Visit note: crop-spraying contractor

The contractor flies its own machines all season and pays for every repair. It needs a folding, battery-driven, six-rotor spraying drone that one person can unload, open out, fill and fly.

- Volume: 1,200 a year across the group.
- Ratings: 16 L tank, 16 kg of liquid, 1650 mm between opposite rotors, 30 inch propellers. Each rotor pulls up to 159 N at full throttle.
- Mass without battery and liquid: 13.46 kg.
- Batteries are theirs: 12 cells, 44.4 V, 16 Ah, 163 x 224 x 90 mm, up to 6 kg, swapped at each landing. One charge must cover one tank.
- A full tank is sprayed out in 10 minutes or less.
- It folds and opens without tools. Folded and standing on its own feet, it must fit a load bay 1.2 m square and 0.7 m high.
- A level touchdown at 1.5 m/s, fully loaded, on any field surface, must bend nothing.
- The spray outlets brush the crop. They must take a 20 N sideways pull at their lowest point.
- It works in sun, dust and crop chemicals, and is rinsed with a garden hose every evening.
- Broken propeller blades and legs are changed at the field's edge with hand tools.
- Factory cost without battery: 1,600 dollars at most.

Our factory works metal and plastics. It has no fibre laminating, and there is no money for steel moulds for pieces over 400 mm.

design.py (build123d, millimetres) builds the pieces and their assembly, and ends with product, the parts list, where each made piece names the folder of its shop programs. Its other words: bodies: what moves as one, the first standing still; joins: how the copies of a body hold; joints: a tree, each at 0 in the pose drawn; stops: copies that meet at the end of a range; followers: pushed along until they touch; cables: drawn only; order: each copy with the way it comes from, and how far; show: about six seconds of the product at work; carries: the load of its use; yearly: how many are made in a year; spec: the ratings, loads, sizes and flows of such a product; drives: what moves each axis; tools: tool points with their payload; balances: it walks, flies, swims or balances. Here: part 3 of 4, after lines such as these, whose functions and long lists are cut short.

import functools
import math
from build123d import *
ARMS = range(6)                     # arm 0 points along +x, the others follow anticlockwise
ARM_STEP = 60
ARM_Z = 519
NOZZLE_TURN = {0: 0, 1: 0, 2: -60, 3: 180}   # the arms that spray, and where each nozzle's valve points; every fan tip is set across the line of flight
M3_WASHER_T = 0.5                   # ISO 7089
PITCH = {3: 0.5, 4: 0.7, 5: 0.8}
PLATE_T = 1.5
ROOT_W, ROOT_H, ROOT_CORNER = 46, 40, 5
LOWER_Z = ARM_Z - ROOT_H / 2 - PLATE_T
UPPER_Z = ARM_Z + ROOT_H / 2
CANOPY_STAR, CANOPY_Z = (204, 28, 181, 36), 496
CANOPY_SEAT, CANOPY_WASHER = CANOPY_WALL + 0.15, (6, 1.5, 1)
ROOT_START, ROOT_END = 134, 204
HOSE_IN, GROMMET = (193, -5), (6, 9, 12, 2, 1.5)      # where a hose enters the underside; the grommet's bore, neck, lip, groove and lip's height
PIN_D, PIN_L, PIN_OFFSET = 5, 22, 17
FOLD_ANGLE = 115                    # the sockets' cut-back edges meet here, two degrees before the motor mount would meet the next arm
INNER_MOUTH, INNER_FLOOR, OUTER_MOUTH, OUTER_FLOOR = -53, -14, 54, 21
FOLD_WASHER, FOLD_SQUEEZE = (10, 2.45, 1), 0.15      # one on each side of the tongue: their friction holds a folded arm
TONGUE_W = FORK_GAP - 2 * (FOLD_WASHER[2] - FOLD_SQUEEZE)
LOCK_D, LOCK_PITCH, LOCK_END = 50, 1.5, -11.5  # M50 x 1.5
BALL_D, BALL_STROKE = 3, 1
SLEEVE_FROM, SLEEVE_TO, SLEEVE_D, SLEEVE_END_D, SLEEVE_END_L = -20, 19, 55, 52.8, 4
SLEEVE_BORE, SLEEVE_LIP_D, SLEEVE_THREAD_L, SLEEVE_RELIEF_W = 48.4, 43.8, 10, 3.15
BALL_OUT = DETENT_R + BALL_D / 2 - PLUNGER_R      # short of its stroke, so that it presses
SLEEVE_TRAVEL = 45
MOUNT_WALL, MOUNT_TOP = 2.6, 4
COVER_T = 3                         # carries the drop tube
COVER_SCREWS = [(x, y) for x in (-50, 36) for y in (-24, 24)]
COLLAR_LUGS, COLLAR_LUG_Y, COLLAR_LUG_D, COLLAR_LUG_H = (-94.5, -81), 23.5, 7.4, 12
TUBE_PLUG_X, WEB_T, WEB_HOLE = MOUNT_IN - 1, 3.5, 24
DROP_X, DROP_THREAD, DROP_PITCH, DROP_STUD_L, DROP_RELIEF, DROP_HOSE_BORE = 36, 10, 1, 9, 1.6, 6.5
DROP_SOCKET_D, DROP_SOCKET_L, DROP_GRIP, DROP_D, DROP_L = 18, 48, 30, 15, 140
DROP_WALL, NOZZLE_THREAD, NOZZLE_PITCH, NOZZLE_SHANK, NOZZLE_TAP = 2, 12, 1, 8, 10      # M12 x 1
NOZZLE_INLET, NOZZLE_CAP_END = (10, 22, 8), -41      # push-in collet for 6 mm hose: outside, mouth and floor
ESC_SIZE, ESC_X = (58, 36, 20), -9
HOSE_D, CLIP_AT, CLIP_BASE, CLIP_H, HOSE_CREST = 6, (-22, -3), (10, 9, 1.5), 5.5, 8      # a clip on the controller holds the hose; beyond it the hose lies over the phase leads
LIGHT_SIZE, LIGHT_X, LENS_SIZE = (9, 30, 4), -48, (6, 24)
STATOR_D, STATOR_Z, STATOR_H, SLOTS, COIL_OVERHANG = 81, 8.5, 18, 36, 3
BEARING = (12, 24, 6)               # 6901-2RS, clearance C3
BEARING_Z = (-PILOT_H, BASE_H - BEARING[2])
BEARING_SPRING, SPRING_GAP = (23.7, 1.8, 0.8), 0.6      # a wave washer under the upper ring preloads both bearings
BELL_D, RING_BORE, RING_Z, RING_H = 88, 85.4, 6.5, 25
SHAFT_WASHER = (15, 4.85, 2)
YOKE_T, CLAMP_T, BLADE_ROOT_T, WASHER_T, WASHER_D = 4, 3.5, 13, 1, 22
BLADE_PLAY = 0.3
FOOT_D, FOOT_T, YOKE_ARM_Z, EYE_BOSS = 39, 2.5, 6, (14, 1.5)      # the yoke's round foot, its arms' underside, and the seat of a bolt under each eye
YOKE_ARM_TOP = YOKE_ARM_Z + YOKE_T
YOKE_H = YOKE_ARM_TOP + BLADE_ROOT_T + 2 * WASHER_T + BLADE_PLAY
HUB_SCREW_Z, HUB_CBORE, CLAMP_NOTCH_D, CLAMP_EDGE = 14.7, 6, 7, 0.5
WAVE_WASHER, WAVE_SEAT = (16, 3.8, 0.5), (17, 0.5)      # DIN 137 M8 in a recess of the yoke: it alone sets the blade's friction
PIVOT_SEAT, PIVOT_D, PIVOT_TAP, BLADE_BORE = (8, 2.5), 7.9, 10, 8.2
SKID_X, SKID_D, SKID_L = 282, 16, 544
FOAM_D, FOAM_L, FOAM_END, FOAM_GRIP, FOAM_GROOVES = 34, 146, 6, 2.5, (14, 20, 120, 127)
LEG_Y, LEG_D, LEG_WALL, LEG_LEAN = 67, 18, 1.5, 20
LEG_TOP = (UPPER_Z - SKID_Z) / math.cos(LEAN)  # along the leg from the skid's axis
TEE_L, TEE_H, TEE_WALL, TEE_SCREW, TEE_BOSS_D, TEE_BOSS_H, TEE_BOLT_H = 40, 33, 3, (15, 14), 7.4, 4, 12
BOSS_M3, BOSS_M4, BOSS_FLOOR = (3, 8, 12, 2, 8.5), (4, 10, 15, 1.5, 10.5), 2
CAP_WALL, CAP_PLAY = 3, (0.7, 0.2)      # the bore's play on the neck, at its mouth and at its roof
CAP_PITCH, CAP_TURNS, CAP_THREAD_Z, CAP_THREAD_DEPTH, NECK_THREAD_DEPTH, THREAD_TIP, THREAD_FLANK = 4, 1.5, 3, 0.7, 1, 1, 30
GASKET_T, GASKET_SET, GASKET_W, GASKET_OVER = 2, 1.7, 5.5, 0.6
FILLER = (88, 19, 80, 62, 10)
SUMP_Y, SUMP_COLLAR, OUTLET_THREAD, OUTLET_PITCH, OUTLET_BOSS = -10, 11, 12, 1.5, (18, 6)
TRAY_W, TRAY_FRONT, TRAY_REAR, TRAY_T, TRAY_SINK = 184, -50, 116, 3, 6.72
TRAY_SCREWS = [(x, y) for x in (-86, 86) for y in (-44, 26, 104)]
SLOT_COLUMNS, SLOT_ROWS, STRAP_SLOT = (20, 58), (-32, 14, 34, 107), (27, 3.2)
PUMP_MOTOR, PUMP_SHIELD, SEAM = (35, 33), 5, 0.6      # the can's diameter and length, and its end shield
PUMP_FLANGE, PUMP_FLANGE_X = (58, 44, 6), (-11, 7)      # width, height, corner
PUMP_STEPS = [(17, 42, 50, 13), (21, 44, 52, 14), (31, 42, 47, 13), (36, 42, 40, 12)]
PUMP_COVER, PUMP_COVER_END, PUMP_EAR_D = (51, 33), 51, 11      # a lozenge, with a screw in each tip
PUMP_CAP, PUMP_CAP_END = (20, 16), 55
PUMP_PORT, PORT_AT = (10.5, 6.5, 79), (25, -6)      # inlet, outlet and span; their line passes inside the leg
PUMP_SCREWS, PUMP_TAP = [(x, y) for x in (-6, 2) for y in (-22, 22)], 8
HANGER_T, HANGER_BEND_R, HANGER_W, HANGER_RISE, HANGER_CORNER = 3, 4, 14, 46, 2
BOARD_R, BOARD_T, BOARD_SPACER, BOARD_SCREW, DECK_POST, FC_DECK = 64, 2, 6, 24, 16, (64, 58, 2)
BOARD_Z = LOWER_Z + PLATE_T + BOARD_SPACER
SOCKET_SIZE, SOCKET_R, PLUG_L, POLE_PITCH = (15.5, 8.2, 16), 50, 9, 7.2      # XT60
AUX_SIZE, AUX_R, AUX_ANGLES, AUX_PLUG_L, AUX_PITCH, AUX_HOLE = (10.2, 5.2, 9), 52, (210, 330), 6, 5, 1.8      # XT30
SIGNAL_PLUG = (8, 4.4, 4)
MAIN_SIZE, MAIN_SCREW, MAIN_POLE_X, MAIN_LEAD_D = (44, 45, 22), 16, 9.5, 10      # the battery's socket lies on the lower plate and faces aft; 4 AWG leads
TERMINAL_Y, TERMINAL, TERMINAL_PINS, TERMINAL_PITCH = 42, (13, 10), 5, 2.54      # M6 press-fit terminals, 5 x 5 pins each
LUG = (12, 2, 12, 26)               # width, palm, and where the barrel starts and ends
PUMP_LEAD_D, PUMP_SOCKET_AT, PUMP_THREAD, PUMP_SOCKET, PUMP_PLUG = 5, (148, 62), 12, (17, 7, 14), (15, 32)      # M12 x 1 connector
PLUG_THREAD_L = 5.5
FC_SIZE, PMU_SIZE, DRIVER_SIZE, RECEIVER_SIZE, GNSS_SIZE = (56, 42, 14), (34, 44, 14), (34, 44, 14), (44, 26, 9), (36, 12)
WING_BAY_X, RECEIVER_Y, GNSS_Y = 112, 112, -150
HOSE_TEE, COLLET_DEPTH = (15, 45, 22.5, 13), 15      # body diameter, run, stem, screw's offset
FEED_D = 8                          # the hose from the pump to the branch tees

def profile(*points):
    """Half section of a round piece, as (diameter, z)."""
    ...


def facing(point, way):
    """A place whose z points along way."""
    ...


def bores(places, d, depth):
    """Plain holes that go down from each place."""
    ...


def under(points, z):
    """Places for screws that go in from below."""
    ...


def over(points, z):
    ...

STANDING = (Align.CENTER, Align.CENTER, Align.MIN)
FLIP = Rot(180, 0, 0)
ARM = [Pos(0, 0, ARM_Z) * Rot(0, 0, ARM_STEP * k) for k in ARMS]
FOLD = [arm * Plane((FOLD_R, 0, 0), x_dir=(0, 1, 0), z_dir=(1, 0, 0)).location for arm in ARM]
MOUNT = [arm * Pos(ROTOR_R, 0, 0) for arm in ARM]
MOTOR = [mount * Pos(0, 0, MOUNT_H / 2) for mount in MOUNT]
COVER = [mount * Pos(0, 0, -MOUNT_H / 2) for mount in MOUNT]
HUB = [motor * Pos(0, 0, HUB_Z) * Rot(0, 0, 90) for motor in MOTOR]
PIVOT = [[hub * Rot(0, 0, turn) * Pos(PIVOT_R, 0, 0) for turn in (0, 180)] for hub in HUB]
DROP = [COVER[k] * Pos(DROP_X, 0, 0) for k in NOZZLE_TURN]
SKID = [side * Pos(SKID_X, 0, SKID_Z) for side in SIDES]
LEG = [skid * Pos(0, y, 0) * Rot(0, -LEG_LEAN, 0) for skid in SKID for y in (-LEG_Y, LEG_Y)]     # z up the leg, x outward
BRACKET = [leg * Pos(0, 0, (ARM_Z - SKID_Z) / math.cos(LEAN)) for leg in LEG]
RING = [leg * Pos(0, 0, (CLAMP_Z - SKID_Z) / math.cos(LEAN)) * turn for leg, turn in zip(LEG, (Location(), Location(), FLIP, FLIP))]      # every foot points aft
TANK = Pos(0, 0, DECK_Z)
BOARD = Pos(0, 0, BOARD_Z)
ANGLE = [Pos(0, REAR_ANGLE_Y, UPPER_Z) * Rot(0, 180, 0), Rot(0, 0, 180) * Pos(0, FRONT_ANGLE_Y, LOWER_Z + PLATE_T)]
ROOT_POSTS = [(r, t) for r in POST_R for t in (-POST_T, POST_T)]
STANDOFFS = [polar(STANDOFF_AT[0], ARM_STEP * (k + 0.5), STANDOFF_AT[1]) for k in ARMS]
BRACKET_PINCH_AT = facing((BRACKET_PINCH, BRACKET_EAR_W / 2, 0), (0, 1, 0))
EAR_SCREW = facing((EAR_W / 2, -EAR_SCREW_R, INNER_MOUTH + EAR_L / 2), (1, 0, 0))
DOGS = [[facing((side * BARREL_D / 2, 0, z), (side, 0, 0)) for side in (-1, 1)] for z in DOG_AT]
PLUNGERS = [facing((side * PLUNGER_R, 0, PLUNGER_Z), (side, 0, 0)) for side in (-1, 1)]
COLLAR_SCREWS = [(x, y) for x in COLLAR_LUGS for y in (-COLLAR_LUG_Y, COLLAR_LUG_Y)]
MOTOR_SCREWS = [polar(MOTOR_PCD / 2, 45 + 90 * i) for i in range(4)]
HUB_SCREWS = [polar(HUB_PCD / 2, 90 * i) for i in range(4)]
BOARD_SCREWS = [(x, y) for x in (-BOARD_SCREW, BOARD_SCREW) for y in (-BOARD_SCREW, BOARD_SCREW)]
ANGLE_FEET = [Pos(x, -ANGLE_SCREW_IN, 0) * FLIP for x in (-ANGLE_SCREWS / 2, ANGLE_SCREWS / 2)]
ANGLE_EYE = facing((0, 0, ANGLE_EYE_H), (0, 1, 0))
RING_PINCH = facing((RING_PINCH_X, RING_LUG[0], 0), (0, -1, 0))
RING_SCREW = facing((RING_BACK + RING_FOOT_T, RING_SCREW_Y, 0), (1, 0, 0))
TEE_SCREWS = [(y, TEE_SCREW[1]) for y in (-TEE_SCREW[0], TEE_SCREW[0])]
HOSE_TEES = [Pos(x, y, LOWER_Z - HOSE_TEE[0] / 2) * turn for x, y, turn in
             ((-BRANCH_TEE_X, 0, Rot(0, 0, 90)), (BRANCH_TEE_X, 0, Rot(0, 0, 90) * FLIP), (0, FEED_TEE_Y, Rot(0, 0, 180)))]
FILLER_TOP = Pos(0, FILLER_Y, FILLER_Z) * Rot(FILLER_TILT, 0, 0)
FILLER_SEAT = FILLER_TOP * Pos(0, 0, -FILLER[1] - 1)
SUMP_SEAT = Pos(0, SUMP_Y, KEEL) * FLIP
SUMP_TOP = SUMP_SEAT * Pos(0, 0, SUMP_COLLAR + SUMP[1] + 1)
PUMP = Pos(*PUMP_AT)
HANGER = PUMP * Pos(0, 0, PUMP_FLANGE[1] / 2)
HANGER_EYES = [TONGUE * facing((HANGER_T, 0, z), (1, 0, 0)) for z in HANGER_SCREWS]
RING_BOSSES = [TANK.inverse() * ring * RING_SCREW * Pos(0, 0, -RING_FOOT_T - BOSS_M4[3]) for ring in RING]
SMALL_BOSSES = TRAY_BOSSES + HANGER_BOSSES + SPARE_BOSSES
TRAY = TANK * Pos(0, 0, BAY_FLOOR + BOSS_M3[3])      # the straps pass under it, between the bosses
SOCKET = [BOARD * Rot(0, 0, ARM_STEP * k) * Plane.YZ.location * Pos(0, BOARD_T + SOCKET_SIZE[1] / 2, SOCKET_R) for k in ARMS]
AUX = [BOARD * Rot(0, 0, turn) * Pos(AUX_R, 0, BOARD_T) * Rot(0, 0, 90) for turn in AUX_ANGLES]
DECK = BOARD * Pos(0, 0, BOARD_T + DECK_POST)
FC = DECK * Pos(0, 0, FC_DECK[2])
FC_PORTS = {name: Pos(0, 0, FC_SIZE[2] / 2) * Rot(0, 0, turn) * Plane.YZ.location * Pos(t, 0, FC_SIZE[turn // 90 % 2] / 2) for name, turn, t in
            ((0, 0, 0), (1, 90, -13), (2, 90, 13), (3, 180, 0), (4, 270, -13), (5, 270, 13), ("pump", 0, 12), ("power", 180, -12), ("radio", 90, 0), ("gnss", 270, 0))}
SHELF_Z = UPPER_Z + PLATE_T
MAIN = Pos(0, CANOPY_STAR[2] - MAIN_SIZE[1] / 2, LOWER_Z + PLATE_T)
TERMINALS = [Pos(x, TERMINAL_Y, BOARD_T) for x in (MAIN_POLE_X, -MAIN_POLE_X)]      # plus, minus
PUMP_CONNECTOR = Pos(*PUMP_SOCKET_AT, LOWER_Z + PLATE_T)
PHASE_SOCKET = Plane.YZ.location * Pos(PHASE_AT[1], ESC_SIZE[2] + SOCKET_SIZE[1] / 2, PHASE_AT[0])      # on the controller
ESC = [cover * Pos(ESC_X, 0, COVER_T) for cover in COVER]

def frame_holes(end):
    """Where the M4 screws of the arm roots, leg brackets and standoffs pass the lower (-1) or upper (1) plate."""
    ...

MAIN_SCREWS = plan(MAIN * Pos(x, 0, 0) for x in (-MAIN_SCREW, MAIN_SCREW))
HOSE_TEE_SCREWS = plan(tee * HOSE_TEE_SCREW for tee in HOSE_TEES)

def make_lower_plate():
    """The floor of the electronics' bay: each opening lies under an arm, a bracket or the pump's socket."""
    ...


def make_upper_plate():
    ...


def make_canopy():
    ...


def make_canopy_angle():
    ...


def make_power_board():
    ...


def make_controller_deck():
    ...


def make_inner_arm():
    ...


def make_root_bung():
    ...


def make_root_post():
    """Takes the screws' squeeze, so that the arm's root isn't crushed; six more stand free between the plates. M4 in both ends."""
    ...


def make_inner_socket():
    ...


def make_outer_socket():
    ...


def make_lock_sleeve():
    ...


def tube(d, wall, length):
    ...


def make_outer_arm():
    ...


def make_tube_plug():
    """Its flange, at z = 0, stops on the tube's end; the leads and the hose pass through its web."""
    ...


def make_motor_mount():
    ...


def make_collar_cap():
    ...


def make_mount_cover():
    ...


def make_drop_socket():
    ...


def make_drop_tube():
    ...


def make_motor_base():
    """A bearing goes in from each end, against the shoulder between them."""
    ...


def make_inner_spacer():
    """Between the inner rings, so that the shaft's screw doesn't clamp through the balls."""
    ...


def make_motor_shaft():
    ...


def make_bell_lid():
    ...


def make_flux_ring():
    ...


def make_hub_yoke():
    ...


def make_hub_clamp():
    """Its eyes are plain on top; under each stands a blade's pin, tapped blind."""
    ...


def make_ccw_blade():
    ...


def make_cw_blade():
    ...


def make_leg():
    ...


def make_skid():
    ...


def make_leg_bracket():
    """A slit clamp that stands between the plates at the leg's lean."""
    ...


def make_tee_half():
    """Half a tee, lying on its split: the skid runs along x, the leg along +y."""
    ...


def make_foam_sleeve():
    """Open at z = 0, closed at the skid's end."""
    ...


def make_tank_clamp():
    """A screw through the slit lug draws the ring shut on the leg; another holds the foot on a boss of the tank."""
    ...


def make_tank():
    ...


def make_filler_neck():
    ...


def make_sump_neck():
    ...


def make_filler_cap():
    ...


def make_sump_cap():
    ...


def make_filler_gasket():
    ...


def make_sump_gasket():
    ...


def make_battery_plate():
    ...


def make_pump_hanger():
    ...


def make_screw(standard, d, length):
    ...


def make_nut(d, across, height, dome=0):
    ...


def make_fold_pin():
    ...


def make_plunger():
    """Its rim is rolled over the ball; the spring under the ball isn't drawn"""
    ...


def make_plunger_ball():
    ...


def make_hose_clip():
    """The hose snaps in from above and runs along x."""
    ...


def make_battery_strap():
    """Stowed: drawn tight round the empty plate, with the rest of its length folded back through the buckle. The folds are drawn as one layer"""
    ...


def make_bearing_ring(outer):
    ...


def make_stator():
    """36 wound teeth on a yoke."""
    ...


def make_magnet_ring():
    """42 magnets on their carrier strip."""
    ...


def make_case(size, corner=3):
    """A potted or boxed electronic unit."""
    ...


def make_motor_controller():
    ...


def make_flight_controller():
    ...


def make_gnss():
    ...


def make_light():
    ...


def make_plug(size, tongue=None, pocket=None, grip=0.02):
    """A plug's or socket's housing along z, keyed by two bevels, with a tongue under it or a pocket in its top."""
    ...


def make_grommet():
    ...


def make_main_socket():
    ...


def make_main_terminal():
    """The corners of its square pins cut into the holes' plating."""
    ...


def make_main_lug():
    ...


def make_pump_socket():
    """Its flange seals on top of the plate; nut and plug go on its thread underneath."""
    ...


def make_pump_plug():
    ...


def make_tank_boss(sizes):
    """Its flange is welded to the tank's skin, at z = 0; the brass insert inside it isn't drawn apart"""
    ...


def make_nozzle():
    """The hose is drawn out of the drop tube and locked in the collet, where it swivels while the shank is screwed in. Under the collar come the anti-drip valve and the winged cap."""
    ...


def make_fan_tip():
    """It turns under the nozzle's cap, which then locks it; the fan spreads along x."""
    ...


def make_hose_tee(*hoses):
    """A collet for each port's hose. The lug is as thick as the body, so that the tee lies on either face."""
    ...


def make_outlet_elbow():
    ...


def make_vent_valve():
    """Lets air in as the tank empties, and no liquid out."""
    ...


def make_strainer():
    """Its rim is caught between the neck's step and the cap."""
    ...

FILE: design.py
def make_pump_case():
    """From -x: the motor's can, its flange, and the head, which steps down over crank case, diaphragm plate and valve block to a lozenge-shaped cover and its cap."""
    (can_d, can_l), (start, end), (span, height) = PUMP_MOTOR, PUMP_FLANGE_X, PUMP_COVER
    ear_y = (span - PUMP_EAR_D) / 2
    with BuildPart() as pump:
        with BuildSketch(Plane.YZ):
            Circle(can_d / 2)
        extrude(amount=-can_l)
        fillet(pump.edges().sort_by(Axis.X)[0], 3)
        with BuildSketch(Plane.YZ.offset(PUMP_SHIELD - can_l)):
            Circle(can_d)
            Circle(can_d / 2 - SEAM, mode=Mode.SUBTRACT)
        extrude(amount=SEAM, mode=Mode.SUBTRACT)
        with BuildSketch(Plane.YZ.offset(start)):
            RectangleRounded(*PUMP_FLANGE)
        extrude(amount=end - start)
        for x, *size in PUMP_STEPS:
            with BuildSketch(Plane.YZ.offset(end)):
                RectangleRounded(*size)
            extrude(amount=x - end)
            chamfer(pump.faces().sort_by(Axis.X)[-1].edges(), SEAM)
            end = x
        with BuildSketch(Plane.YZ.offset(end)):
            Circle(height / 2)
            with GridLocations(2 * ear_y, 0, 2, 1):
                Circle(PUMP_EAR_D / 2)
            lean = math.asin((height - PUMP_EAR_D) / 2 / ear_y)
            flank = [(height / 2 * math.sin(lean), height / 2 * math.cos(lean)), (ear_y + PUMP_EAR_D / 2 * math.sin(lean), PUMP_EAR_D / 2 * math.cos(lean))]
            half = [(y, -z) for y, z in flank] + flank[::-1]
            Polygon(*half, *[(-y, -z) for y, z in half], align=None)
        extrude(amount=PUMP_COVER_END - end)
        chamfer(pump.faces().sort_by(Axis.X)[-1].edges(), 1)
        with Locations(Plane.YZ.offset(PUMP_COVER_END)):
            Cone(PUMP_CAP[0] / 2, PUMP_CAP[1] / 2, PUMP_CAP_END - PUMP_COVER_END, align=STANDING)
            with GridLocations(2 * ear_y - 1, 0, 2, 1):      # the heads of its screws
                Cylinder(2.75, 1.5, align=STANDING)
        with Locations((PORT_AT[0], 0, PORT_AT[1])):
            for d, turn in zip(PUMP_PORT, (90, -90)):      # inlet, outlet
                Cylinder(d / 2, PUMP_PORT[2] / 2, rotation=(turn, 0, 0), align=STANDING)
                Cylinder(d / 2 + 1.5, span / 2, rotation=(turn, 0, 0), align=STANDING)
                Cylinder(d / 2 - 1.2, PUMP_PORT[2] / 2, rotation=(turn, 0, 0), align=STANDING, mode=Mode.SUBTRACT)
        add(Rot(0, -90, 0) * pump_rotor(0.2), mode=Mode.SUBTRACT)
        add(bores(over(PUMP_SCREWS, PUMP_FLANGE[1] / 2), 3, PUMP_TAP), mode=Mode.SUBTRACT)      # M3
    return pump.part


def pump_rotor(play=0):
    """The eccentric's crank room, shaft and rotor."""
    g = 2 * play
    with BuildPart() as rotor:
        revolve(profile((0, -15 - play), (18 + g, -15 - play), (18 + g, -7 + play), (6 + g, -7 + play), (6 + g, 3 - play), (25 + g, 3 - play), (25 + g, 24 + play), (6 + g, 24 + play),
                        (6 + g, 29 + 10 * play), (0, 29 + 10 * play)), Axis.Z)
    return rotor.part


# ---------------------------------------------------------------- assembly
def each(frames, places):
    """Every place in every frame; a place is a Location, or x, y and z."""
    return [frame * (p if isinstance(p, Location) else Pos(*p)) for frame in frames for p in places]


PIVOTS = [p for pair in PIVOT for p in pair]
TEE = each(LEG, [Plane((0, 0, 0), x_dir=(0, side, 0), z_dir=(side, 0, 0)).location for side in (1, -1)])
SKID_ENDS = each(SKID, [facing((0, side * (SKID_L / 2 + FOAM_END - FOAM_L), 0), (0, side, 0)) for side in (-1, 1)])
NOZZLE_Z = DROP_GRIP - DROP_SOCKET_L - DROP_L
NOZZLE = [drop * Pos(0, 0, NOZZLE_Z) for drop in DROP]
HOSE_GROMMET = [ARM[k] * Pos(*HOSE_IN, -ROOT_H / 2) for k in NOZZLE_TURN]
BLADE_Z = YOKE_H - WASHER_T - BLADE_ROOT_T / 2
CLIP = [ESC[k] * Pos(*CLIP_AT, ESC_SIZE[2]) for k in NOZZLE_TURN]
LUGS = each([BOARD], [terminal * Pos(0, 0, TERMINAL[1]) for terminal in TERMINALS])
PUMP_PLUG_AT = PUMP_CONNECTOR * Pos(0, 0, -PUMP_SOCKET[2])
ELBOW = TANK * SUMP_TOP * Pos(0, 0, OUTLET_BOSS[1])

if __name__ == "__main__":
    inner_arm, root_post, inner_socket, outer_socket = make_inner_arm(), make_root_post(), make_inner_socket(), make_outer_socket()
    fold_pin, lock_sleeve, outer_arm, tube_plug = make_fold_pin(), make_lock_sleeve(), make_outer_arm(), make_tube_plug()
    plunger, plunger_ball, hose_clip, battery_strap = make_plunger(), make_plunger_ball(), make_hose_clip(), make_battery_strap()
    motor_mount, collar_cap, mount_cover, drop_socket, drop_tube = make_motor_mount(), make_collar_cap(), make_mount_cover(), make_drop_socket(), make_drop_tube()
    esc, light, nozzle, fan_tip, grommet = make_motor_controller(), make_light(), make_nozzle(), make_fan_tip(), make_grommet()
    root_bung, fold_washer, wave_washer, main_terminal, main_lug = make_root_bung(), tube(*FOLD_WASHER), tube(*WAVE_WASHER), make_main_terminal(), make_main_lug()
    motor_base, bearing_spring, stator, magnet_ring = make_motor_base(), tube(*BEARING_SPRING), make_stator(), make_magnet_ring()
    outer_ring, inner_ring, motor_shaft, bell_lid, flux_ring = make_bearing_ring(True), make_bearing_ring(False), make_motor_shaft(), make_bell_lid(), make_flux_ring()
    hub_yoke, hub_clamp, ccw_blade, cw_blade = make_hub_yoke(), make_hub_clamp(), make_ccw_blade(), make_cw_blade()
    canopy_washer, shaft_washer, blade_washer = tube(*CANOPY_WASHER), tube(*SHAFT_WASHER), tube(WASHER_D, (WASHER_D - BLADE_BORE) / 2, WASHER_T)
    inner_spacer, m3_washer = make_inner_spacer(), tube(7, 1.9, M3_WASHER_T)
    leg, skid, leg_bracket, tee_half, foam_sleeve = make_leg(), make_skid(), make_leg_bracket(), make_tee_half(), make_foam_sleeve()
    tank_clamp, clamp_boss, tank_boss = make_tank_clamp(), make_tank_boss(BOSS_M4), make_tank_boss(BOSS_M3)
    branch_tee, canopy_angle = make_hose_tee(FEED_D, HOSE_D, HOSE_D), make_canopy_angle()
    arm_socket, arm_plug = make_plug(SOCKET_SIZE, pocket=7), make_plug((*SOCKET_SIZE[:2], PLUG_L), tongue=7)
    aux_socket, aux_plug = make_plug(AUX_SIZE, pocket=5), make_plug((*AUX_SIZE[:2], AUX_PLUG_L), tongue=5)
    signal_plug, board_spacer, deck_post = make_plug(SIGNAL_PLUG, tongue=4), tube(6, 1.4, BOARD_SPACER), make_nut(3, 5.5, DECK_POST)
    m3x10, m3x14, m3x16, m3x20, m3x30 = (make_screw("ISO4762", 3, length) for length in (10, 14, 16, 20, 30))
    m4x8, m4x10, m4x12 = (make_screw("ISO4762", 4, length) for length in (8, 10, 12))
    b3x6, b3x8, b3x25, b4x12, b5x10, b6x10 = (make_screw("ISO7380", d, length) for d, length in ((3, 6), (3, 8), (3, 25), (4, 12), (5, 10), (6, 10)))
    dog_screw, tray_screw = make_screw("ISO4026", 3, 3), make_screw("ISO10642", 3, 10)
    m3_nut, drop_nut = make_nut(3, 5.5, 2.4, 1.6), make_nut(DROP_THREAD, 16, 5)

    assembly = Compound(children=[
        Pos(0, 0, LOWER_Z) * make_lower_plate(),  # Lower plate-1
        Pos(0, 0, UPPER_Z) * make_upper_plate(),  # Upper plate-1
        Pos(0, 0, CANOPY_Z) * make_canopy(),  # Canopy-1
        *[p * canopy_angle for p in ANGLE],  # Canopy angle
        *[p * b3x6 for p in each(ANGLE, [foot * Pos(0, 0, PLATE_T) for foot in ANGLE_FEET])],  # Angle screw
        *[p * canopy_washer for p in each(ANGLE, [ANGLE_EYE * Pos(0, 0, CANOPY_SEAT)])],  # Canopy washer
        *[p * b3x8 for p in each(ANGLE, [ANGLE_EYE * Pos(0, 0, CANOPY_SEAT + CANOPY_WASHER[2])])],  # Canopy screw
        *[p * m4x8 for p in under(frame_holes(-1), LOWER_Z)],  # Lower screw
        *[p * m4x8 for p in over(frame_holes(1), SHELF_Z)],  # Upper screw
        *[p * inner_arm for p in ARM],  # Inner arm
        *[p * root_bung for p in each(ARM, [Plane.YZ.offset(ROOT_START).location])],  # Root bung
        *[p * grommet for p in HOSE_GROMMET],  # Grommet
        *[p * root_post for p in each(ARM, ROOT_POSTS) + over(STANDOFFS, ARM_Z)],  # Root post
        *[p * inner_socket for p in FOLD],  # Inner socket
        *[p * m3x10 for p in each(FOLD, [EAR_SCREW])],  # Ear screw
        *[p * dog_screw for p in each(FOLD, DOGS[0] + DOGS[1])],  # Dog screw
        *[p * fold_pin for p in each(FOLD, [facing((PIN_OFFSET, -PIN_L / 2, 0), (0, 1, 0))])],  # Fold pin
        *[p * outer_socket for p in FOLD],  # Outer socket
        *[p * fold_washer for p in each(FOLD, [facing((PIN_OFFSET, side * TONGUE_W / 2, 0), (0, side, 0)) for side in (-1, 1)])],  # Fold washer
        *[p * plunger for p in each(FOLD, PLUNGERS)],  # Plunger
        *[p * plunger_ball for p in each(FOLD, [place * Pos(0, 0, BALL_OUT - BALL_D / 2) for place in PLUNGERS])],  # Plunger ball
        *[p * lock_sleeve for p in FOLD],  # Lock sleeve
        *[p * outer_arm for p in each(FOLD, [(0, 0, OUTER_FLOOR)])],  # Outer arm
        *[p * tube_plug for p in each(MOUNT, [facing((TUBE_PLUG_X, 0, 0), (-1, 0, 0))])],  # Tube plug
        *[p * motor_mount for p in MOUNT],  # Motor mount
        *[p * collar_cap for p in each(MOUNT, [FLIP])],  # Collar cap
        *[p * m3x20 for p in each(MOUNT, over(COLLAR_SCREWS, COLLAR_LUG_H))],  # Collar screw
        *[p * mount_cover for p in COVER],  # Mount cover
        *[p * b3x8 for p in each(COVER, under(COVER_SCREWS, 0))],  # Cover screw
        *[p * esc for p in ESC],  # Motor controller
        *[p * arm_plug for p in each(ESC, [PHASE_SOCKET * Pos(0, 0, SOCKET_SIZE[2])])],  # Phase plug
        *[p * light for p in each(COVER, [(LIGHT_X, 0, COVER_T)])],  # Light
        *[p * hose_clip for p in CLIP],  # Hose clip
        *[p * drop_socket for p in DROP],  # Drop socket
        *[p * drop_nut for p in each(DROP, [(0, 0, COVER_T)])],  # Drop nut
        *[p * drop_tube for p in NOZZLE],  # Drop tube
        *[p * Rot(0, 0, turn) * nozzle for p, turn in zip(NOZZLE, NOZZLE_TURN.values())],  # Nozzle
        *[p * Pos(0, 0, NOZZLE_CAP_END) * Rot(0, 0, -ARM_STEP * k) * fan_tip for p, k in zip(NOZZLE, NOZZLE_TURN)],  # Fan tip
        *[p * motor_base for p in MOTOR],  # Motor base
        *[p * m4x10 for p in each(MOTOR, under(MOTOR_SCREWS, -MOUNT_TOP))],  # Motor screw
        *[p * outer_ring for p in each(MOTOR, [(0, 0, z) for z in BEARING_Z])],  # Bearing outer ring
        *[p * inner_ring for p in each(MOTOR, [(0, 0, z) for z in BEARING_Z])],  # Bearing inner ring
        *[p * bearing_spring for p in each(MOTOR, [(0, 0, BEARING_Z[1] - (SPRING_GAP + BEARING_SPRING[2]) / 2)])],  # Bearing spring
        *[p * inner_spacer for p in each(MOTOR, [(0, 0, BEARING_Z[0] + BEARING[2])])],  # Inner spacer
        *[p * stator for p in each(MOTOR, [(0, 0, STATOR_Z)])],  # Stator
        *[p * magnet_ring for p in each(MOTOR, [(0, 0, STATOR_Z)])],  # Magnet ring
        *[p * flux_ring for p in each(MOTOR, [(0, 0, RING_Z)])],  # Flux ring
        *[p * bell_lid for p in MOTOR],  # Bell lid
        *[p * motor_shaft for p in MOTOR],  # Motor shaft
        *[p * shaft_washer for p in each(MOTOR, under([(0, 0)], BEARING_Z[0]))],  # Shaft washer
        *[p * b5x10 for p in each(MOTOR, under([(0, 0)], BEARING_Z[0] - SHAFT_WASHER[2]))],  # Shaft screw
        *[p * hub_yoke for p in HUB],  # Hub yoke
        *[p * hub_clamp for p in each(HUB, [(0, 0, YOKE_H)])],  # Hub clamp
        *[p * m3x20 for p in each(HUB, over(HUB_SCREWS, HUB_SCREW_Z))],  # Hub screw
        *[p * ccw_blade for k in ARMS[::2] for p in each(PIVOT[k], [(0, 0, BLADE_Z)])],  # CCW blade
        *[p * cw_blade for k in ARMS[1::2] for p in each(PIVOT[k], [(0, 0, BLADE_Z)])],  # CW blade
        *[p * blade_washer for p in each(PIVOTS, [(0, 0, YOKE_ARM_TOP + BLADE_PLAY), (0, 0, YOKE_H - WASHER_T)])],  # Blade washer
        *[p * wave_washer for p in each(PIVOTS, [(0, 0, YOKE_ARM_TOP - WAVE_SEAT[1])])],  # Blade spring
        *[p * m4x12 for p in each(PIVOTS, under([(0, 0)], YOKE_ARM_Z - EYE_BOSS[1]))],  # Blade bolt
        *[p * leg_bracket for p in BRACKET],  # Leg bracket
        *[p * m4x12 for p in each(BRACKET, [BRACKET_PINCH_AT])],  # Pinch screw
        *[p * leg for p in LEG],  # Leg
        *[p * skid for p in each(SKID, [Rot(0, -LEG_LEAN, 0) * Pos(0, -SKID_L / 2, 0) * Rot(-90, 0, 0)])],  # Skid
        *[p * tee_half for p in TEE],  # Tee half
        *[p * m3_washer for p in each(TEE, over(TEE_SCREWS, TEE_BOSS_H) + [(0, 0, TEE_BOLT_H)])],  # Tee washer
        *[p * m3x14 for p in each(TEE[::2], over(TEE_SCREWS, TEE_BOSS_H + M3_WASHER_T))],  # Tee screw
        *[p * m3_nut for p in each(TEE[1::2], over(TEE_SCREWS, TEE_BOSS_H + M3_WASHER_T))],  # Tee nut
        *[p * m3x30 for p in each(TEE[::2], [(0, 0, TEE_BOLT_H + M3_WASHER_T)])],  # Skid bolt
        *[p * m3_nut for p in each(TEE[1::2], [(0, 0, TEE_BOLT_H + M3_WASHER_T)])],  # Skid nut
        *[p * foam_sleeve for p in SKID_ENDS],  # Foam sleeve
        *[p * tank_clamp for p in RING],  # Tank clamp
        *[p * m3x14 for p in each(RING, [RING_PINCH])],  # Clamp screw
        *[p * b4x12 for p in each(RING, [RING_SCREW])],  # Tank screw
        TANK * make_tank(),  # Tank-1
        *[p * clamp_boss for p in each([TANK], RING_BOSSES)],  # Clamp boss
        *[p * tank_boss for p in each([TANK], SMALL_BOSSES)],  # Tank boss
        TANK * FILLER_SEAT * make_filler_neck(),  # Filler neck-1
        TANK * FILLER_TOP * Pos(0, 0, -CAP_WALL - GASKET_T) * make_filler_gasket(),  # Filler gasket-1
        TANK * FILLER_TOP * make_filler_cap(),  # Filler cap-1
        TANK * FILLER_TOP * make_vent_valve(),  # Vent valve-1
        TANK * SUMP_SEAT * make_sump_neck(),  # Sump neck-1
        TANK * SUMP_SEAT * make_strainer(),  # Strainer-1
        TANK * SUMP_TOP * Pos(0, 0, -CAP_WALL - GASKET_T) * make_sump_gasket(),  # Sump gasket-1
        TANK * SUMP_TOP * make_sump_cap(),  # Sump cap-1
        ELBOW * make_outlet_elbow(),  # Outlet elbow-1
        TRAY * make_battery_plate(),  # Battery plate-1
        *[p * tray_screw for p in each([TRAY], over(TRAY_SCREWS, TRAY_T))],  # Battery plate screw
        *[p * battery_strap for p in each([TRAY], [(side * SLOT_COLUMNS[-1], 0, 0) for side in (-1, 1)])],  # Battery strap
        HANGER * make_pump_hanger(),  # Pump hanger-1
        *[p * b3x8 for p in each([HANGER], HANGER_EYES)],  # Hanger screw
        PUMP * make_pump_case(),  # Pump-1
        PUMP * Rot(0, -90, 0) * pump_rotor(),  # Pump rotor-1
        *[p * b3x8 for p in each([HANGER], over(PUMP_SCREWS, HANGER_T))],  # Pump screw
        *[p * branch_tee for p in HOSE_TEES[:2]],  # Branch tee
        HOSE_TEES[2] * make_hose_tee(FEED_D, FEED_D, FEED_D),  # Feed tee-1
        *[p * b3x25 for p in over(HOSE_TEE_SCREWS, LOWER_Z + PLATE_T)],  # Hose tee screw
        *[p * m3_nut for p in under(HOSE_TEE_SCREWS, LOWER_Z - HOSE_TEE[0])],  # Hose tee nut
        BOARD * make_power_board(),  # Power board-1
        *[p * board_spacer for p in over(BOARD_SCREWS, LOWER_Z + PLATE_T)],  # Board spacer
        *[p * m3x16 for p in under(BOARD_SCREWS, LOWER_Z)],  # Board screw
        *[p * deck_post for p in over(BOARD_SCREWS, BOARD_Z + BOARD_T)],  # Deck post
        DECK * make_controller_deck(),  # Controller deck-1
        *[p * b3x8 for p in each([DECK], over(BOARD_SCREWS, FC_DECK[2]))],  # Deck screw
        *[p * arm_socket for p in SOCKET],  # Arm socket
        *[p * arm_plug for p in each(SOCKET, [(0, 0, SOCKET_SIZE[2])])],  # Arm plug
        *[p * aux_socket for p in AUX],  # Aux socket
        *[p * aux_plug for p in each(AUX, [(0, 0, AUX_SIZE[2])])],  # Aux plug
        MAIN * make_main_socket(),  # Battery socket-1
        *[p * b3x8 for p in under(MAIN_SCREWS, LOWER_Z)],  # Battery socket screw
        *[p * main_terminal for p in each([BOARD], TERMINALS)],  # Main terminal
        *[p * main_lug for p in LUGS],  # Main lug
        *[p * b6x10 for p in each(LUGS, [(0, 0, LUG[1])])],  # Terminal screw
        PUMP_CONNECTOR * make_pump_socket(),  # Pump socket-1
        PUMP_CONNECTOR * Pos(0, 0, -PLATE_T) * FLIP * make_nut(PUMP_THREAD, 18, 6),  # Pump socket nut-1
        PUMP_PLUG_AT * make_pump_plug(),  # Pump plug-1
        FC * make_flight_controller(),  # Flight controller-1
        *[p * signal_plug for p in each([FC], FC_PORTS.values())],  # Signal plug
        Pos(-WING_BAY_X, 0, SHELF_Z) * make_case(PMU_SIZE),  # Power module-1
        Pos(WING_BAY_X, 0, SHELF_Z) * make_case(DRIVER_SIZE),  # Pump controller-1
        Pos(0, RECEIVER_Y, SHELF_Z) * make_case(RECEIVER_SIZE),  # Receiver-1
        Pos(0, GNSS_Y, SHELF_Z) * make_gnss(),  # Satellite receiver-1
    ])


# ---------------------------------------------------------------- product
def made(material, finish, **more):
    return {"material": material, "finish": finish, **more}


def bought(name, finish, grams=None, **more):
    return {"bought": name, "finish": finish, **({"grams": grams} if grams else {}), **more}


def thread(male, d, pitch, start, end):
    return {"male": male, "d": d, "pitch": pitch, "from": list(start), "to": list(end)}


def axial(male, d, pitch, z0, z1):
    return [thread(male, d, pitch, (0, 0, z0), (0, 0, z1))]


ALU, STRONG_ALU, CAST_ALU, LAMINATE, NYLON, PROFILE = "aluminium 6061-T6", "aluminium 7075-T6", "aluminium A380", "phenolic laminate", "PA6-GF30", "aluminium 6063-T6"
ANODISED, COATED, CARBON, STEEL, BOXED = "#3a3a3c anodised", "#3a3a3c paint", "#2c2c2e plastic", "blackened steel", "black plastic"
MOTOR_KIT = "frameless outer-rotor brushless motor 8118, 36 slots 42 poles, 100 rpm/V 44.4 V 3000 W"
PUMP_UNIT = "brushless motor 24 V 60 W with diaphragm pump head, 5 L/min 0.35 MPa, IP67, locking hose tails 10.5 and 6.5"
PLUNGER_UNIT = "press-in ball plunger with collar, stainless, 4 x 5, 3 mm ball, 1 mm stroke, heavy spring 10 to 14 N"
SPRAY_NOZZLE = "anti-drip spray nozzle with filter and turnable 110 degree fan tip, 0.5 L/min at 0.3 MPa, M12 x 1, push-in inlet for 6 mm hose"

pieces = {
    "Lower plate": made(ALU, "#2c2c2e anodised"), "Upper plate": made(ALU, "#2c2c2e anodised"), "Controller deck": made(LAMINATE, CARBON),
    "Canopy": made("ASA", "#f5342e plastic"), "Canopy angle": made(PROFILE, ANODISED), "Power board": made("FR4", "green plastic"),
    "Inner arm": made(CAST_ALU, "#2c2c2e paint"), "Root bung": made("rubber EPDM", "black rubber"), "Root post": made(ALU, "aluminium"), "Outer arm": made(ALU, "#2c2c2e anodised"),
    "Inner socket": made(ALU, ANODISED, threads=axial(True, LOCK_D, LOCK_PITCH, SLEEVE_FROM, LOCK_END)), "Outer socket": made(ALU, ANODISED),
    "Lock sleeve": made(ALU, ANODISED, threads=axial(False, LOCK_D, LOCK_PITCH, SLEEVE_FROM, SLEEVE_FROM + SLEEVE_THREAD_L)),
    "Motor mount": made(CAST_ALU, COATED), "Collar cap": made(CAST_ALU, COATED), "Mount cover": made(ALU, ANODISED),
    "Drop socket": made(ALU, "#45413f anodised", threads=axial(True, DROP_THREAD, DROP_PITCH, DROP_STUD_L, DROP_RELIEF)), "Drop tube": made(ALU, "#222224 anodised", threads=axial(False, NOZZLE_THREAD, NOZZLE_PITCH, 0, NOZZLE_TAP)),
    "Motor base": made(ALU, "black anodised"), "Inner spacer": made(ALU, "aluminium"),
    "Motor shaft": made("stainless steel 303", "stainless steel"),
    "Bell lid": made(ALU, "#58585a anodised"), "Flux ring": made("mild steel S235", "#48484a paint"),
    "Hub yoke": made(ALU, ANODISED), "Hub clamp": made(STRONG_ALU, "#48484a anodised"), "CCW blade": made(NYLON, "#3c3c3e plastic"), "CW blade": made(NYLON, "#3c3c3e plastic"),
    "Leg bracket": made(PROFILE, ANODISED), "Leg": made(STRONG_ALU, "#2c2c2e anodised"), "Skid": made(STRONG_ALU, "#77777a anodised"), "Tee half": made(NYLON, CARBON),
    "Foam sleeve": made("foam", "#454547 rubber"), "Tank clamp": made(ALU, ANODISED),
    "Tank": made("HDPE", "white plastic"), "Battery plate": made(LAMINATE, "#48484a plastic"), "Pump hanger": made("aluminium 5052-H32", ANODISED),
    "Filler neck": made("HDPE", "white plastic"), "Sump neck": made("HDPE", "white plastic"), "Filler cap": made("PP", "#2e2a2a plastic"),
    "Sump cap": made("PP", "white plastic", threads=axial(False, OUTLET_THREAD, OUTLET_PITCH, OUTLET_BOSS[1], -CAP_WALL)),
    "Filler gasket": made("rubber EPDM", "black rubber"), "Sump gasket": made("rubber EPDM", "black rubber"), "Tube plug": made(ALU, "aluminium"),
}
for name, piece in pieces.items():
    piece["folder"] = name.lower().replace(" ", "_")

# the nuts with a fine pitch are sold as ISO 8675; their outside is that of ISO 4035
pieces |= {name: bought(standard, STEEL) for standard, names in {
    "ISO4762 M3x10": ["Ear screw"], "ISO4762 M3x14": ["Tee screw", "Clamp screw"], "ISO4762 M3x16": ["Board screw"], "ISO4762 M3x20": ["Collar screw", "Hub screw"],
    "ISO4762 M3x30": ["Skid bolt"], "ISO4762 M4x8": ["Lower screw", "Upper screw"], "ISO4762 M4x10": ["Motor screw"], "ISO4762 M4x12": ["Pinch screw", "Blade bolt"],
    "ISO7380 M3x6": ["Angle screw"], "ISO7380 M3x8": ["Canopy screw", "Cover screw", "Deck screw", "Battery socket screw", "Hanger screw", "Pump screw"],
    "ISO7380 M3x25": ["Hose tee screw"], "ISO7380 M4x12": ["Tank screw"], "ISO7380 M5x10": ["Shaft screw"], "ISO7380 M6x10": ["Terminal screw"],
    "ISO4026 M3x3": ["Dog screw"], "ISO10642 M3x10": ["Battery plate screw"],
    "ISO7089 M3": ["Tee washer"], "DIN137 M8": ["Blade spring"], "ISO10511 M3": ["Tee nut", "Skid nut", "Hose tee nut"],
    "ISO4035 M10x1": ["Drop nut"], "ISO4035 M12x1": ["Pump socket nut"]}.items() for name in names}
pieces |= {
    "Bearing outer ring": bought("BEARING 6901", "stainless steel"), "Bearing inner ring": bought("BEARING 6901", "stainless steel"),
    "Fold pin": bought(f"hardened stainless dowel pin ISO 8734 C1, {PIN_D} m6 x {PIN_L}", "stainless steel", 3.4, material="stainless steel 420"),
    "Plunger": bought(PLUNGER_UNIT, "stainless steel", 0.25, material="stainless steel 303"), "Plunger ball": bought(PLUNGER_UNIT, "stainless steel", 0.11, material="stainless steel 420"),
    "Hose clip": bought("self-adhesive nylon clip for 6 mm hose", "white plastic", 0.3, material="PA6"),
    "Battery strap": bought("non-slip hook-and-loop battery strap 20 x 800 with buckle, 500 N", "#3c3c3e rubber", 22, material="fabric"),
    "Grommet": bought("cable grommet 6 x 9 x 2", "black rubber", 0.4, material="rubber EPDM"),
    "Fold washer": bought("polyurethane friction washer 5.1 x 10 x 1, 90 Shore A", "black rubber", 0.07, material="TPU"),
    "Bearing spring": bought("wave washer for ball bearings 20.1 x 23.7, 40 N at 0.6 mm", "stainless steel", 0.2, material="stainless spring steel 301", flexible=True),
    "Canopy washer": bought("rubber sealing washer 3 x 6 x 1", "black rubber", 0.03, material="rubber EPDM"),
    "Shaft washer": bought("DIN7349 M5 heavy washer 5.3 x 15 x 2", "stainless steel", 2.4, material="stainless steel 304"),
    "Blade washer": bought("PTFE thrust washer 8.2 x 22 x 1", "#55555a plastic", 0.7, material="PTFE"),
    "Stator": bought(MOTOR_KIT, "copper", 300), "Magnet ring": bought(MOTOR_KIT, "nickel", 52),
    "Motor controller": bought("potted sensorless motor controller (ESC) 14S 60 V 80 A, with current telemetry, three-pole socket and 12 V lamp output", BOXED, 78),
    "Phase plug": bought("keyed three-pole bullet plug 60 A, 100 A peak", "yellow plastic", 5),
    "Light": bought("sealed LED navigation light 12 V 1 W", "clear", 4),
    "Nozzle": bought(SPRAY_NOZZLE, "#4fae22 plastic", 17, material="acetal (POM)", threads=axial(True, NOZZLE_THREAD, NOZZLE_PITCH, 0, NOZZLE_SHANK)),
    "Fan tip": bought(SPRAY_NOZZLE, "#4fae22 plastic", 1, material="acetal (POM)"),
    **{name: bought(f"blind spin-weld boss, HDPE, with moulded-in brass insert M{d}, for a {body} mm hole", "white plastic", grams, material="HDPE", inside="brass",
                    threads=axial(False, d, PITCH[d], top, top - depth)) for name, (d, body, _, top, depth), grams in (("Tank boss", BOSS_M3, 1.3), ("Clamp boss", BOSS_M4, 2.6))},
    "Vent valve": bought("duckbill vent valve for a 4 mm hole, opens inward at 5 mbar", "black rubber", 0.2, material="rubber FKM"),
    "Strainer": bought("basket strainer 38 mm", "stainless steel", 8, material="stainless steel 304"),
    "Outlet elbow": bought("swivel elbow M12 x 1.5 with O-ring face seal and tail for 12 mm hose", "white plastic", 9, material="acetal (POM)",
                           threads=axial(True, OUTLET_THREAD, OUTLET_PITCH, 0, -CAP_WALL - OUTLET_BOSS[1])),
    "Feed tee": bought("push-in tee 8 mm", BOXED, 11, material="acetal (POM)"), "Branch tee": bought("push-in reducing tee 8 / 6 / 6 mm", BOXED, 10, material="acetal (POM)"),
    "Pump": bought(PUMP_UNIT, CARBON, 290, threads=[thread(False, 3, PITCH[3], (x, y, PUMP_FLANGE[1] / 2), (x, y, PUMP_FLANGE[1] / 2 - PUMP_TAP)) for x, y in PUMP_SCREWS]),
    "Pump rotor": bought(PUMP_UNIT, "steel", 98),
    "Board spacer": bought("nylon spacer 3.2 x 6 x 6", "white plastic", 0.2, material="PA6"),
    "Deck post": bought("aluminium hexagon standoff M3 x 16", "aluminium", 0.9, material=ALU, threads=axial(False, 3, PITCH[3], 0, DECK_POST)),
    "Arm socket": bought("XT60PW board socket 60 A, 100 A peak", "yellow plastic", 4), "Arm plug": bought("XT60 cable plug 60 A, 100 A peak", "yellow plastic", 4),
    "Aux socket": bought("XT30UPB board socket 15 A", "yellow plastic", 1), "Aux plug": bought("XT30 cable plug 15 A", "yellow plastic", 1),
    "Battery socket": bought("anti-spark battery connector QS12 in a panel housing, 60 V 250 A, 500 A peak", BOXED, 55,
                             threads=[thread(False, 3, PITCH[3], (x, 0, 0), (x, 0, 8)) for x in (-MAIN_SCREW, MAIN_SCREW)]),
    "Main terminal": bought("press-fit power terminal M6, 25 pins of 1.13 square for 1.475 plated holes, 250 A, 500 A peak", "tin", 13, material="brass C360", threads=axial(False, 6, 1, TERMINAL[1], 0.5)),
    "Main lug": bought("crimped cable lug 25 mm2, M6", "tin", 9, material="copper"),
    "Pump socket": bought("sealed panel socket M12 x 1, 4 poles, 12 A, IP67", "nickel", 12, threads=axial(True, PUMP_THREAD, 1, 0, -PUMP_SOCKET[2])),
    "Pump plug": bought("sealed cable plug M12 x 1, 4 poles, 12 A, IP67", BOXED, 12, threads=axial(False, PUMP_THREAD, 1, PLUG_THREAD_L, 0)),
    "Flight controller": bought("flight controller with gyros, accelerometers and barometer, 5 V 3 W", "#5a5e66 paint", 87),
    "Signal plug": bought("keyed signal plug, 4 poles", "white plastic", 0.5),
    "Power module": bought("power module 60 V to 5 V 3 A, with voltage sensing", BOXED, 41),
    "Pump controller": bought("step-down brushless pump controller 60 V to 24 V 5 A", BOXED, 45),
    "Receiver": bought("radio receiver and data link 2.4 GHz 5 V 1 W", BOXED, 17), "Satellite receiver": bought("GNSS receiver with compass 5 V 0.5 W", BOXED, 30),
}


def copies(name, count, k=0):
    """The k-th set of count copies."""
    return [f"{name}-{k * count + i + 1}" for i in range(count)]


def one(name, k=0):
    return f"{name}-{k + 1}"


def ones(k, *names):
    return [one(name, k) for name in names]


def blades(k):
    return copies("CW blade" if k % 2 else "CCW blade", 2, k // 2)


def spot(place, point=(0, 0, 0)):
    return [round(v, 3) for v in (place * Pos(*point)).position]


def heading(place, way=(0, 0, 1)):
    return [round(v, 6) for v in (place * Pos(*way)).position - place.position]


def put(what, place=Location(), way=(0, 0, 1), travel=60):
    """A step of the assembly: what comes in from the side that way points to."""
    return {"put": [what] if isinstance(what, str) else what, "from": heading(place, way), "travel": travel}


def screw_on(cap, place):
    return put(cap, place, travel=FILLER[1]) | {"lead": CAP_PITCH, "at": spot(place)}


def group(name, first, *steps):
    return {"group": name, "steps": [{"put": [first] if isinstance(first, str) else first}, *steps]}


UP, DOWN, OUT, IN = (0, 0, 1), (0, 0, -1), (1, 0, 0), (-1, 0, 0)
bodies, joins, joints, stops, drives, followers = {"frame": ["Lower plate-1"]}, [], [], [], [], []
for k in ARMS:
    n = k + 1
    spray = ones(k, "Drop socket", "Drop nut", "Drop tube", "Nozzle", "Fan tip", "Hose clip") if k in NOZZLE_TURN else []
    bodies[f"arm {n}"] = (ones(k, "Outer socket", "Outer arm", "Tube plug", "Motor mount", "Collar cap", "Mount cover", "Motor controller", "Phase plug", "Light", "Motor base", "Bearing spring", "Stator")
                          + copies("Fold washer", 2, k) + copies("Dog screw", 4, k)[2:] + copies("Collar screw", 4, k) + copies("Cover screw", 4, k) + copies("Motor screw", 4, k)
                          + copies("Bearing outer ring", 2, k) + copies("Plunger", 2, k) + spray)
    bodies[f"sleeve {n}"] = [one("Lock sleeve", k)]
    bodies[f"rotor {n}"] = (ones(k, "Magnet ring", "Flux ring", "Bell lid", "Motor shaft", "Inner spacer", "Shaft washer", "Shaft screw", "Hub yoke", "Hub clamp") + copies("Bearing inner ring", 2, k)
                            + copies("Hub screw", 4, k) + copies("Blade spring", 2, k) + copies("Blade washer", 4, k) + copies("Blade bolt", 2, k))
    joins += [[one(a, k), one(b, k), how] for a, b, how in (
        ("Inner socket", "Inner arm", "glue"), ("Fold pin", "Inner socket", "press"), ("Outer arm", "Outer socket", "glue"), ("Motor mount", "Outer arm", "clamp"),
        ("Collar cap", "Outer arm", "clamp"), ("Motor controller", "Mount cover", "glue"), ("Light", "Mount cover", "glue"), ("Stator", "Motor base", "glue"),
        ("Magnet ring", "Flux ring", "glue"), ("Flux ring", "Bell lid", "press"), ("Motor shaft", "Bell lid", "press"), ("Arm plug", "Arm socket", "press"),
        ("Phase plug", "Motor controller", "press"), ("Root bung", "Inner arm", "press"), ("Tube plug", "Outer arm", "glue"))]
    # "glue" is threadlocker, which every screw in a metal thread gets; only those in the turning shaft and the blades' pins are listed
    joins += [[one("Shaft screw", k), one("Motor shaft", k), "glue"], *[[bolt, one("Hub clamp", k), "glue"] for bolt in copies("Blade bolt", 2, k)]]
    joins += [[post, one("Inner arm", k), "glue"] for post in copies("Root post", 4, k)] + [[one("Arm socket", k), "Power board-1", "solder"]]
    joins += [[washer, one("Outer socket", k), "glue"] for washer in copies("Fold washer", 2, k)] + [[plunger, one("Outer socket", k), "press"] for plunger in copies("Plunger", 2, k)]
    joins.append([copies("Bearing outer ring", 2, k)[0], one("Motor base", k), "press"])
    joins += [[ring, one("Motor shaft", k), "press"] for ring in copies("Bearing inner ring", 2, k)]
    if spray:
        joins += [[spray[2], spray[0], "glue"], [one("Grommet", k), one("Inner arm", k), "snap"], [one("Hose clip", k), one("Motor controller", k), "glue"]]
UNLOCK = 360 * SLEEVE_TRAVEL / LOCK_PITCH
BLADE_FOLD, BLADE_SWING = 90, 120   # stowed along the arm; the leading edge meets the hub
STOWED = {f"blade {k + 1}{side} pivot": way * BLADE_FOLD for k in ARMS for side, way in (("a", 1), ("b", -1))}
UNLOCKED = {f"lock {k + 1}": UNLOCK for k in ARMS}
FOLDED = {f"fold {k + 1}": FOLD_ANGLE for k in ARMS}
for k in ARMS:
    n = k + 1
    joints += [
        # The arms fold into a ring once the blades are stowed and the sleeves are off their threads. They swing in together; "after" has the next arm go first
        # The sleeve locks a straight arm; a folded one is held by its two squeezed washers, with about 1.3 N m
        {"name": f"fold {n}", "type": "hinge", "on": "frame", "moves": f"arm {n}", "at": spot(FOLD[k], (PIN_OFFSET, 0, 0)), "axis": UP, "range": [0, FOLD_ANGLE],
         "after": STOWED | UNLOCKED | {f"fold {n % len(ARMS) + 1}": 90}, "holds_by": [copies("Fold washer", 2, k)[0], one("Inner socket", k)]},
        # A union nut: it rides on the arm but screws onto the inner socket. Six turns free it and it slides the rest of its travel; the range counts all of it as turns
        # A hand's 5 N m preloads the greased cone with 800 N; the two balls hold the sleeve with 0.8 N m, also where that preload is gone
        {"name": f"lock {n}", "type": "screw", "on": f"arm {n}", "moves": f"sleeve {n}", "at": spot(FOLD[k]), "axis": heading(FOLD[k]), "pitch": LOCK_PITCH,
         "range": [0, UNLOCK], "comes_out": True, "holds_by": [copies("Plunger ball", 2, k)[0], one("Lock sleeve", k)]},
        {"name": f"spin {n}", "type": "hinge", "on": f"arm {n}", "moves": f"rotor {n}", "at": spot(MOTOR[k]), "axis": DOWN if k % 2 else UP}]
    stops += [{"joint": f"fold {n}", "at": angle, "between": ones(k, "Outer socket", "Inner socket")} for angle in (0, FOLD_ANGLE)]
    # 100 rpm/V gives 0.095 N m an ampere: 3.3 N m at 35 A, 6 N m at 65 A; 4200 rpm
    drives.append({"joint": f"spin {n}", "by": ones(k, "Stator", "Magnet ring"), "rated": 3.3, "peak": 6, "speed": 4200 * 6})
    for side, ball, place in zip("ab", copies("Plunger ball", 2, k), each([FOLD[k]], PLUNGERS)):
        bodies[f"ball {n}{side}"] = [ball]
        joints.append({"name": f"detent {n}{side}", "type": "slide", "on": f"arm {n}", "moves": f"ball {n}{side}", "at": spot(place), "axis": heading(place),
                       "range": [-BALL_OUT, BALL_STROKE - BALL_OUT]})
        followers.append({"joint": f"detent {n}{side}", "between": [ball, one("Lock sleeve", k)], "toward": 1})
    for i, (side, blade) in enumerate(zip("ab", blades(k))):
        bodies[f"blade {n}{side}"] = [blade]
        joints.append({"name": f"blade {n}{side} pivot", "type": "hinge", "on": f"rotor {n}", "moves": f"blade {n}{side}", "at": spot(PIVOT[k][i]), "axis": UP,
                       "range": [-BLADE_SWING, BLADE_FOLD] if k % 2 else [-BLADE_FOLD, BLADE_SWING], "holds_by": [copies("Blade washer", 4, k)[2 * i], blade]})
bodies |= {"pump rotor": ["Pump rotor-1"], "filler cap": ["Filler cap-1", "Filler gasket-1", "Vent valve-1"]}
joints += [{"name": "pump", "type": "hinge", "on": "frame", "moves": "pump rotor", "at": spot(PUMP), "axis": heading(PUMP, OUT)},
           {"name": "filler", "type": "screw", "on": "frame", "moves": "filler cap", "at": spot(TANK * FILLER_TOP), "axis": heading(FILLER_TOP), "pitch": CAP_PITCH,
            "range": [0, 1440], "comes_out": True}]
drives.append({"joint": "pump", "by": ["Pump-1", "Pump rotor-1"], "rated": 0.16, "peak": 0.3, "speed": 3000 * 6})
for i in range(4):
    joins += [[one(a, i), one("Leg", i), "clamp"] for a in ("Leg bracket", "Tank clamp")]
    joins += [[half, one("Leg", i), "clamp"] for half in copies("Tee half", 2, i)]
    joins.append([one("Foam sleeve", i), one("Skid", i // 2), "press"])      # stretched on
TANK_BOSSES = dict(zip(copies("Clamp boss", len(RING_BOSSES)) + copies("Tank boss", len(SMALL_BOSSES)), RING_BOSSES + SMALL_BOSSES))
joins += [[boss, "Tank-1", "weld"] for boss in TANK_BOSSES]      # spin welds, tight all round the flange
joins += [[strap, "Battery plate-1", "tie"] for strap in copies("Battery strap", 2)]
joins += [[terminal, "Power board-1", "press"] for terminal in copies("Main terminal", 2)]
joins += [["Filler neck-1", "Tank-1", "weld"], ["Sump neck-1", "Tank-1", "weld"]]      # spin welds
joins += [["Filler gasket-1", "Filler cap-1", "press"], ["Vent valve-1", "Filler cap-1", "press"], ["Sump gasket-1", "Sump cap-1", "press"]]
joins += [[one(a, i), b, how] for i in range(2) for a, b, how in (("Aux socket", "Power board-1", "solder"), ("Aux plug", one("Aux socket", i), "press"))]
joins += [[plug, "Flight controller-1", "press"] for plug in copies("Signal plug", len(FC_PORTS))]
joins += [["Flight controller-1", "Controller deck-1", "glue"]]      # "glue" is damping foam tape, as under the other four units
joins += [[unit, "Upper plate-1", "glue"] for unit in ones(0, "Power module", "Pump controller", "Receiver", "Satellite receiver")]


def arm_steps(k):
    """Motor, mount and arm are built on the bench."""
    n, arm, fold = k + 1, ARM[k], FOLD[k]
    rings = list(zip(copies("Bearing outer ring", 2, k), copies("Bearing inner ring", 2, k)))
    dogs = [put(screw, place) for screw, place in zip(copies("Dog screw", 4, k), each([fold], DOGS[0] + DOGS[1]))]
    washers, balls, seats = copies("Fold washer", 2, k), copies("Plunger ball", 2, k), each([fold], PLUNGERS)
    plungers = [put([plunger, ball], seat, travel=20) for plunger, ball, seat in zip(copies("Plunger", 2, k), balls, seats)]
    sleeve = put(one("Lock sleeve", k), arm, OUT, 400) | {"aside": {ball: heading(seat, (0, 0, -BALL_OUT)) for ball, seat in zip(balls, seats)}}
    spray = [put(one("Drop socket", k), way=DOWN), put(one("Drop nut", k)), put(one("Drop tube", k), way=DOWN), put(ones(k, "Nozzle", "Fan tip"), way=DOWN)] if k in NOZZLE_TURN else []
    grommet, clip = ([put(one("Grommet", k), way=DOWN)], [put(one("Hose clip", k))]) if k in NOZZLE_TURN else ([], [])
    return [
        # the motor is built upside down: the bell carries the upper bearing and the spacer, and the base is pressed down onto it
        group(f"bell {n}", one("Bell lid", k), put(one("Motor shaft", k)), put(one("Flux ring", k), way=DOWN), put(one("Magnet ring", k), way=DOWN),
              put(list(rings[1]), way=DOWN), put(ones(k, "Bearing spring", "Inner spacer"), way=DOWN)),
        group(f"motor {n}", one("Motor base", k), put(list(rings[0]), way=DOWN), put(one("Stator", k)), put(f"@bell {n}"), put(one("Shaft washer", k), way=DOWN), put(one("Shaft screw", k), way=DOWN)),
        group(f"cover {n}", one("Mount cover", k), *spray, put(one("Motor controller", k)), *clip, put(one("Light", k)), put(one("Phase plug", k), arm, OUT, 12)),
        group(f"pod {n}", one("Motor mount", k), put(f"@motor {n}"), put(copies("Motor screw", 4, k), way=DOWN), put(f"@cover {n}", way=DOWN), put(copies("Cover screw", 4, k), way=DOWN)),
        group(f"tongue {n}", one("Outer socket", k), put(washers[0], way=DOWN), put(washers[1]), *plungers),
        group(f"boom {n}", one("Inner arm", k), put(copies("Root post", 4, k)), *grommet, put(one("Root bung", k), arm, IN), put(one("Inner socket", k), arm, OUT), put(one("Ear screw", k), fold, OUT),
              *dogs[:2], put(f"@tongue {n}", arm, OUT), put(one("Fold pin", k)), put(one("Outer arm", k), arm, OUT), put(one("Tube plug", k), arm, OUT), *dogs[2:],
              sleeve, put(f"@pod {n}"), put(one("Collar cap", k), way=DOWN), put(copies("Collar screw", 4, k))),
        put(f"@boom {n}"), put(copies("Lower screw", 4, k), way=DOWN)]


def propeller_steps(k):
    """The propeller is built upside down, on the clamp's pins."""
    washers = copies("Blade washer", 4, k)
    steps = [put(what, way=DOWN) for what in (washers[1::2], blades(k), washers[::2], copies("Blade spring", 2, k), one("Hub yoke", k), copies("Blade bolt", 2, k))]
    return [group(f"propeller {k + 1}", one("Hub clamp", k), *steps), put(f"@propeller {k + 1}"), put(copies("Hub screw", 4, k))]


def leg_steps(i):
    """Bracket and leg stand on their mitres on the bench while the pinch screw is tightened, which sets the leg's length and turn; then the leg goes down through the plate."""
    return [group(f"leg {i + 1}", one("Leg bracket", i), put(one("Leg", i), LEG[i], DOWN), put(one("Pinch screw", i), BRACKET[i] * BRACKET_PINCH_AT, travel=20)),
            put(f"@leg {i + 1}", LEG[i], travel=round(LEG_TOP)), put(copies("Lower screw", 2, 2 * len(ARMS) + i), way=DOWN)]


def tee_steps(i):
    outside, inside = TEE[2 * i:2 * i + 2]
    return [put(one("Tee half", 2 * i), outside), put(one("Tee half", 2 * i + 1), inside),
            put(copies("Tee washer", 3, 2 * i), outside), put(copies("Tee washer", 3, 2 * i + 1), inside),
            put(copies("Tee screw", 2, i) + [one("Skid bolt", i)], outside), put(copies("Tee nut", 2, i) + [one("Skid nut", i)], inside)]
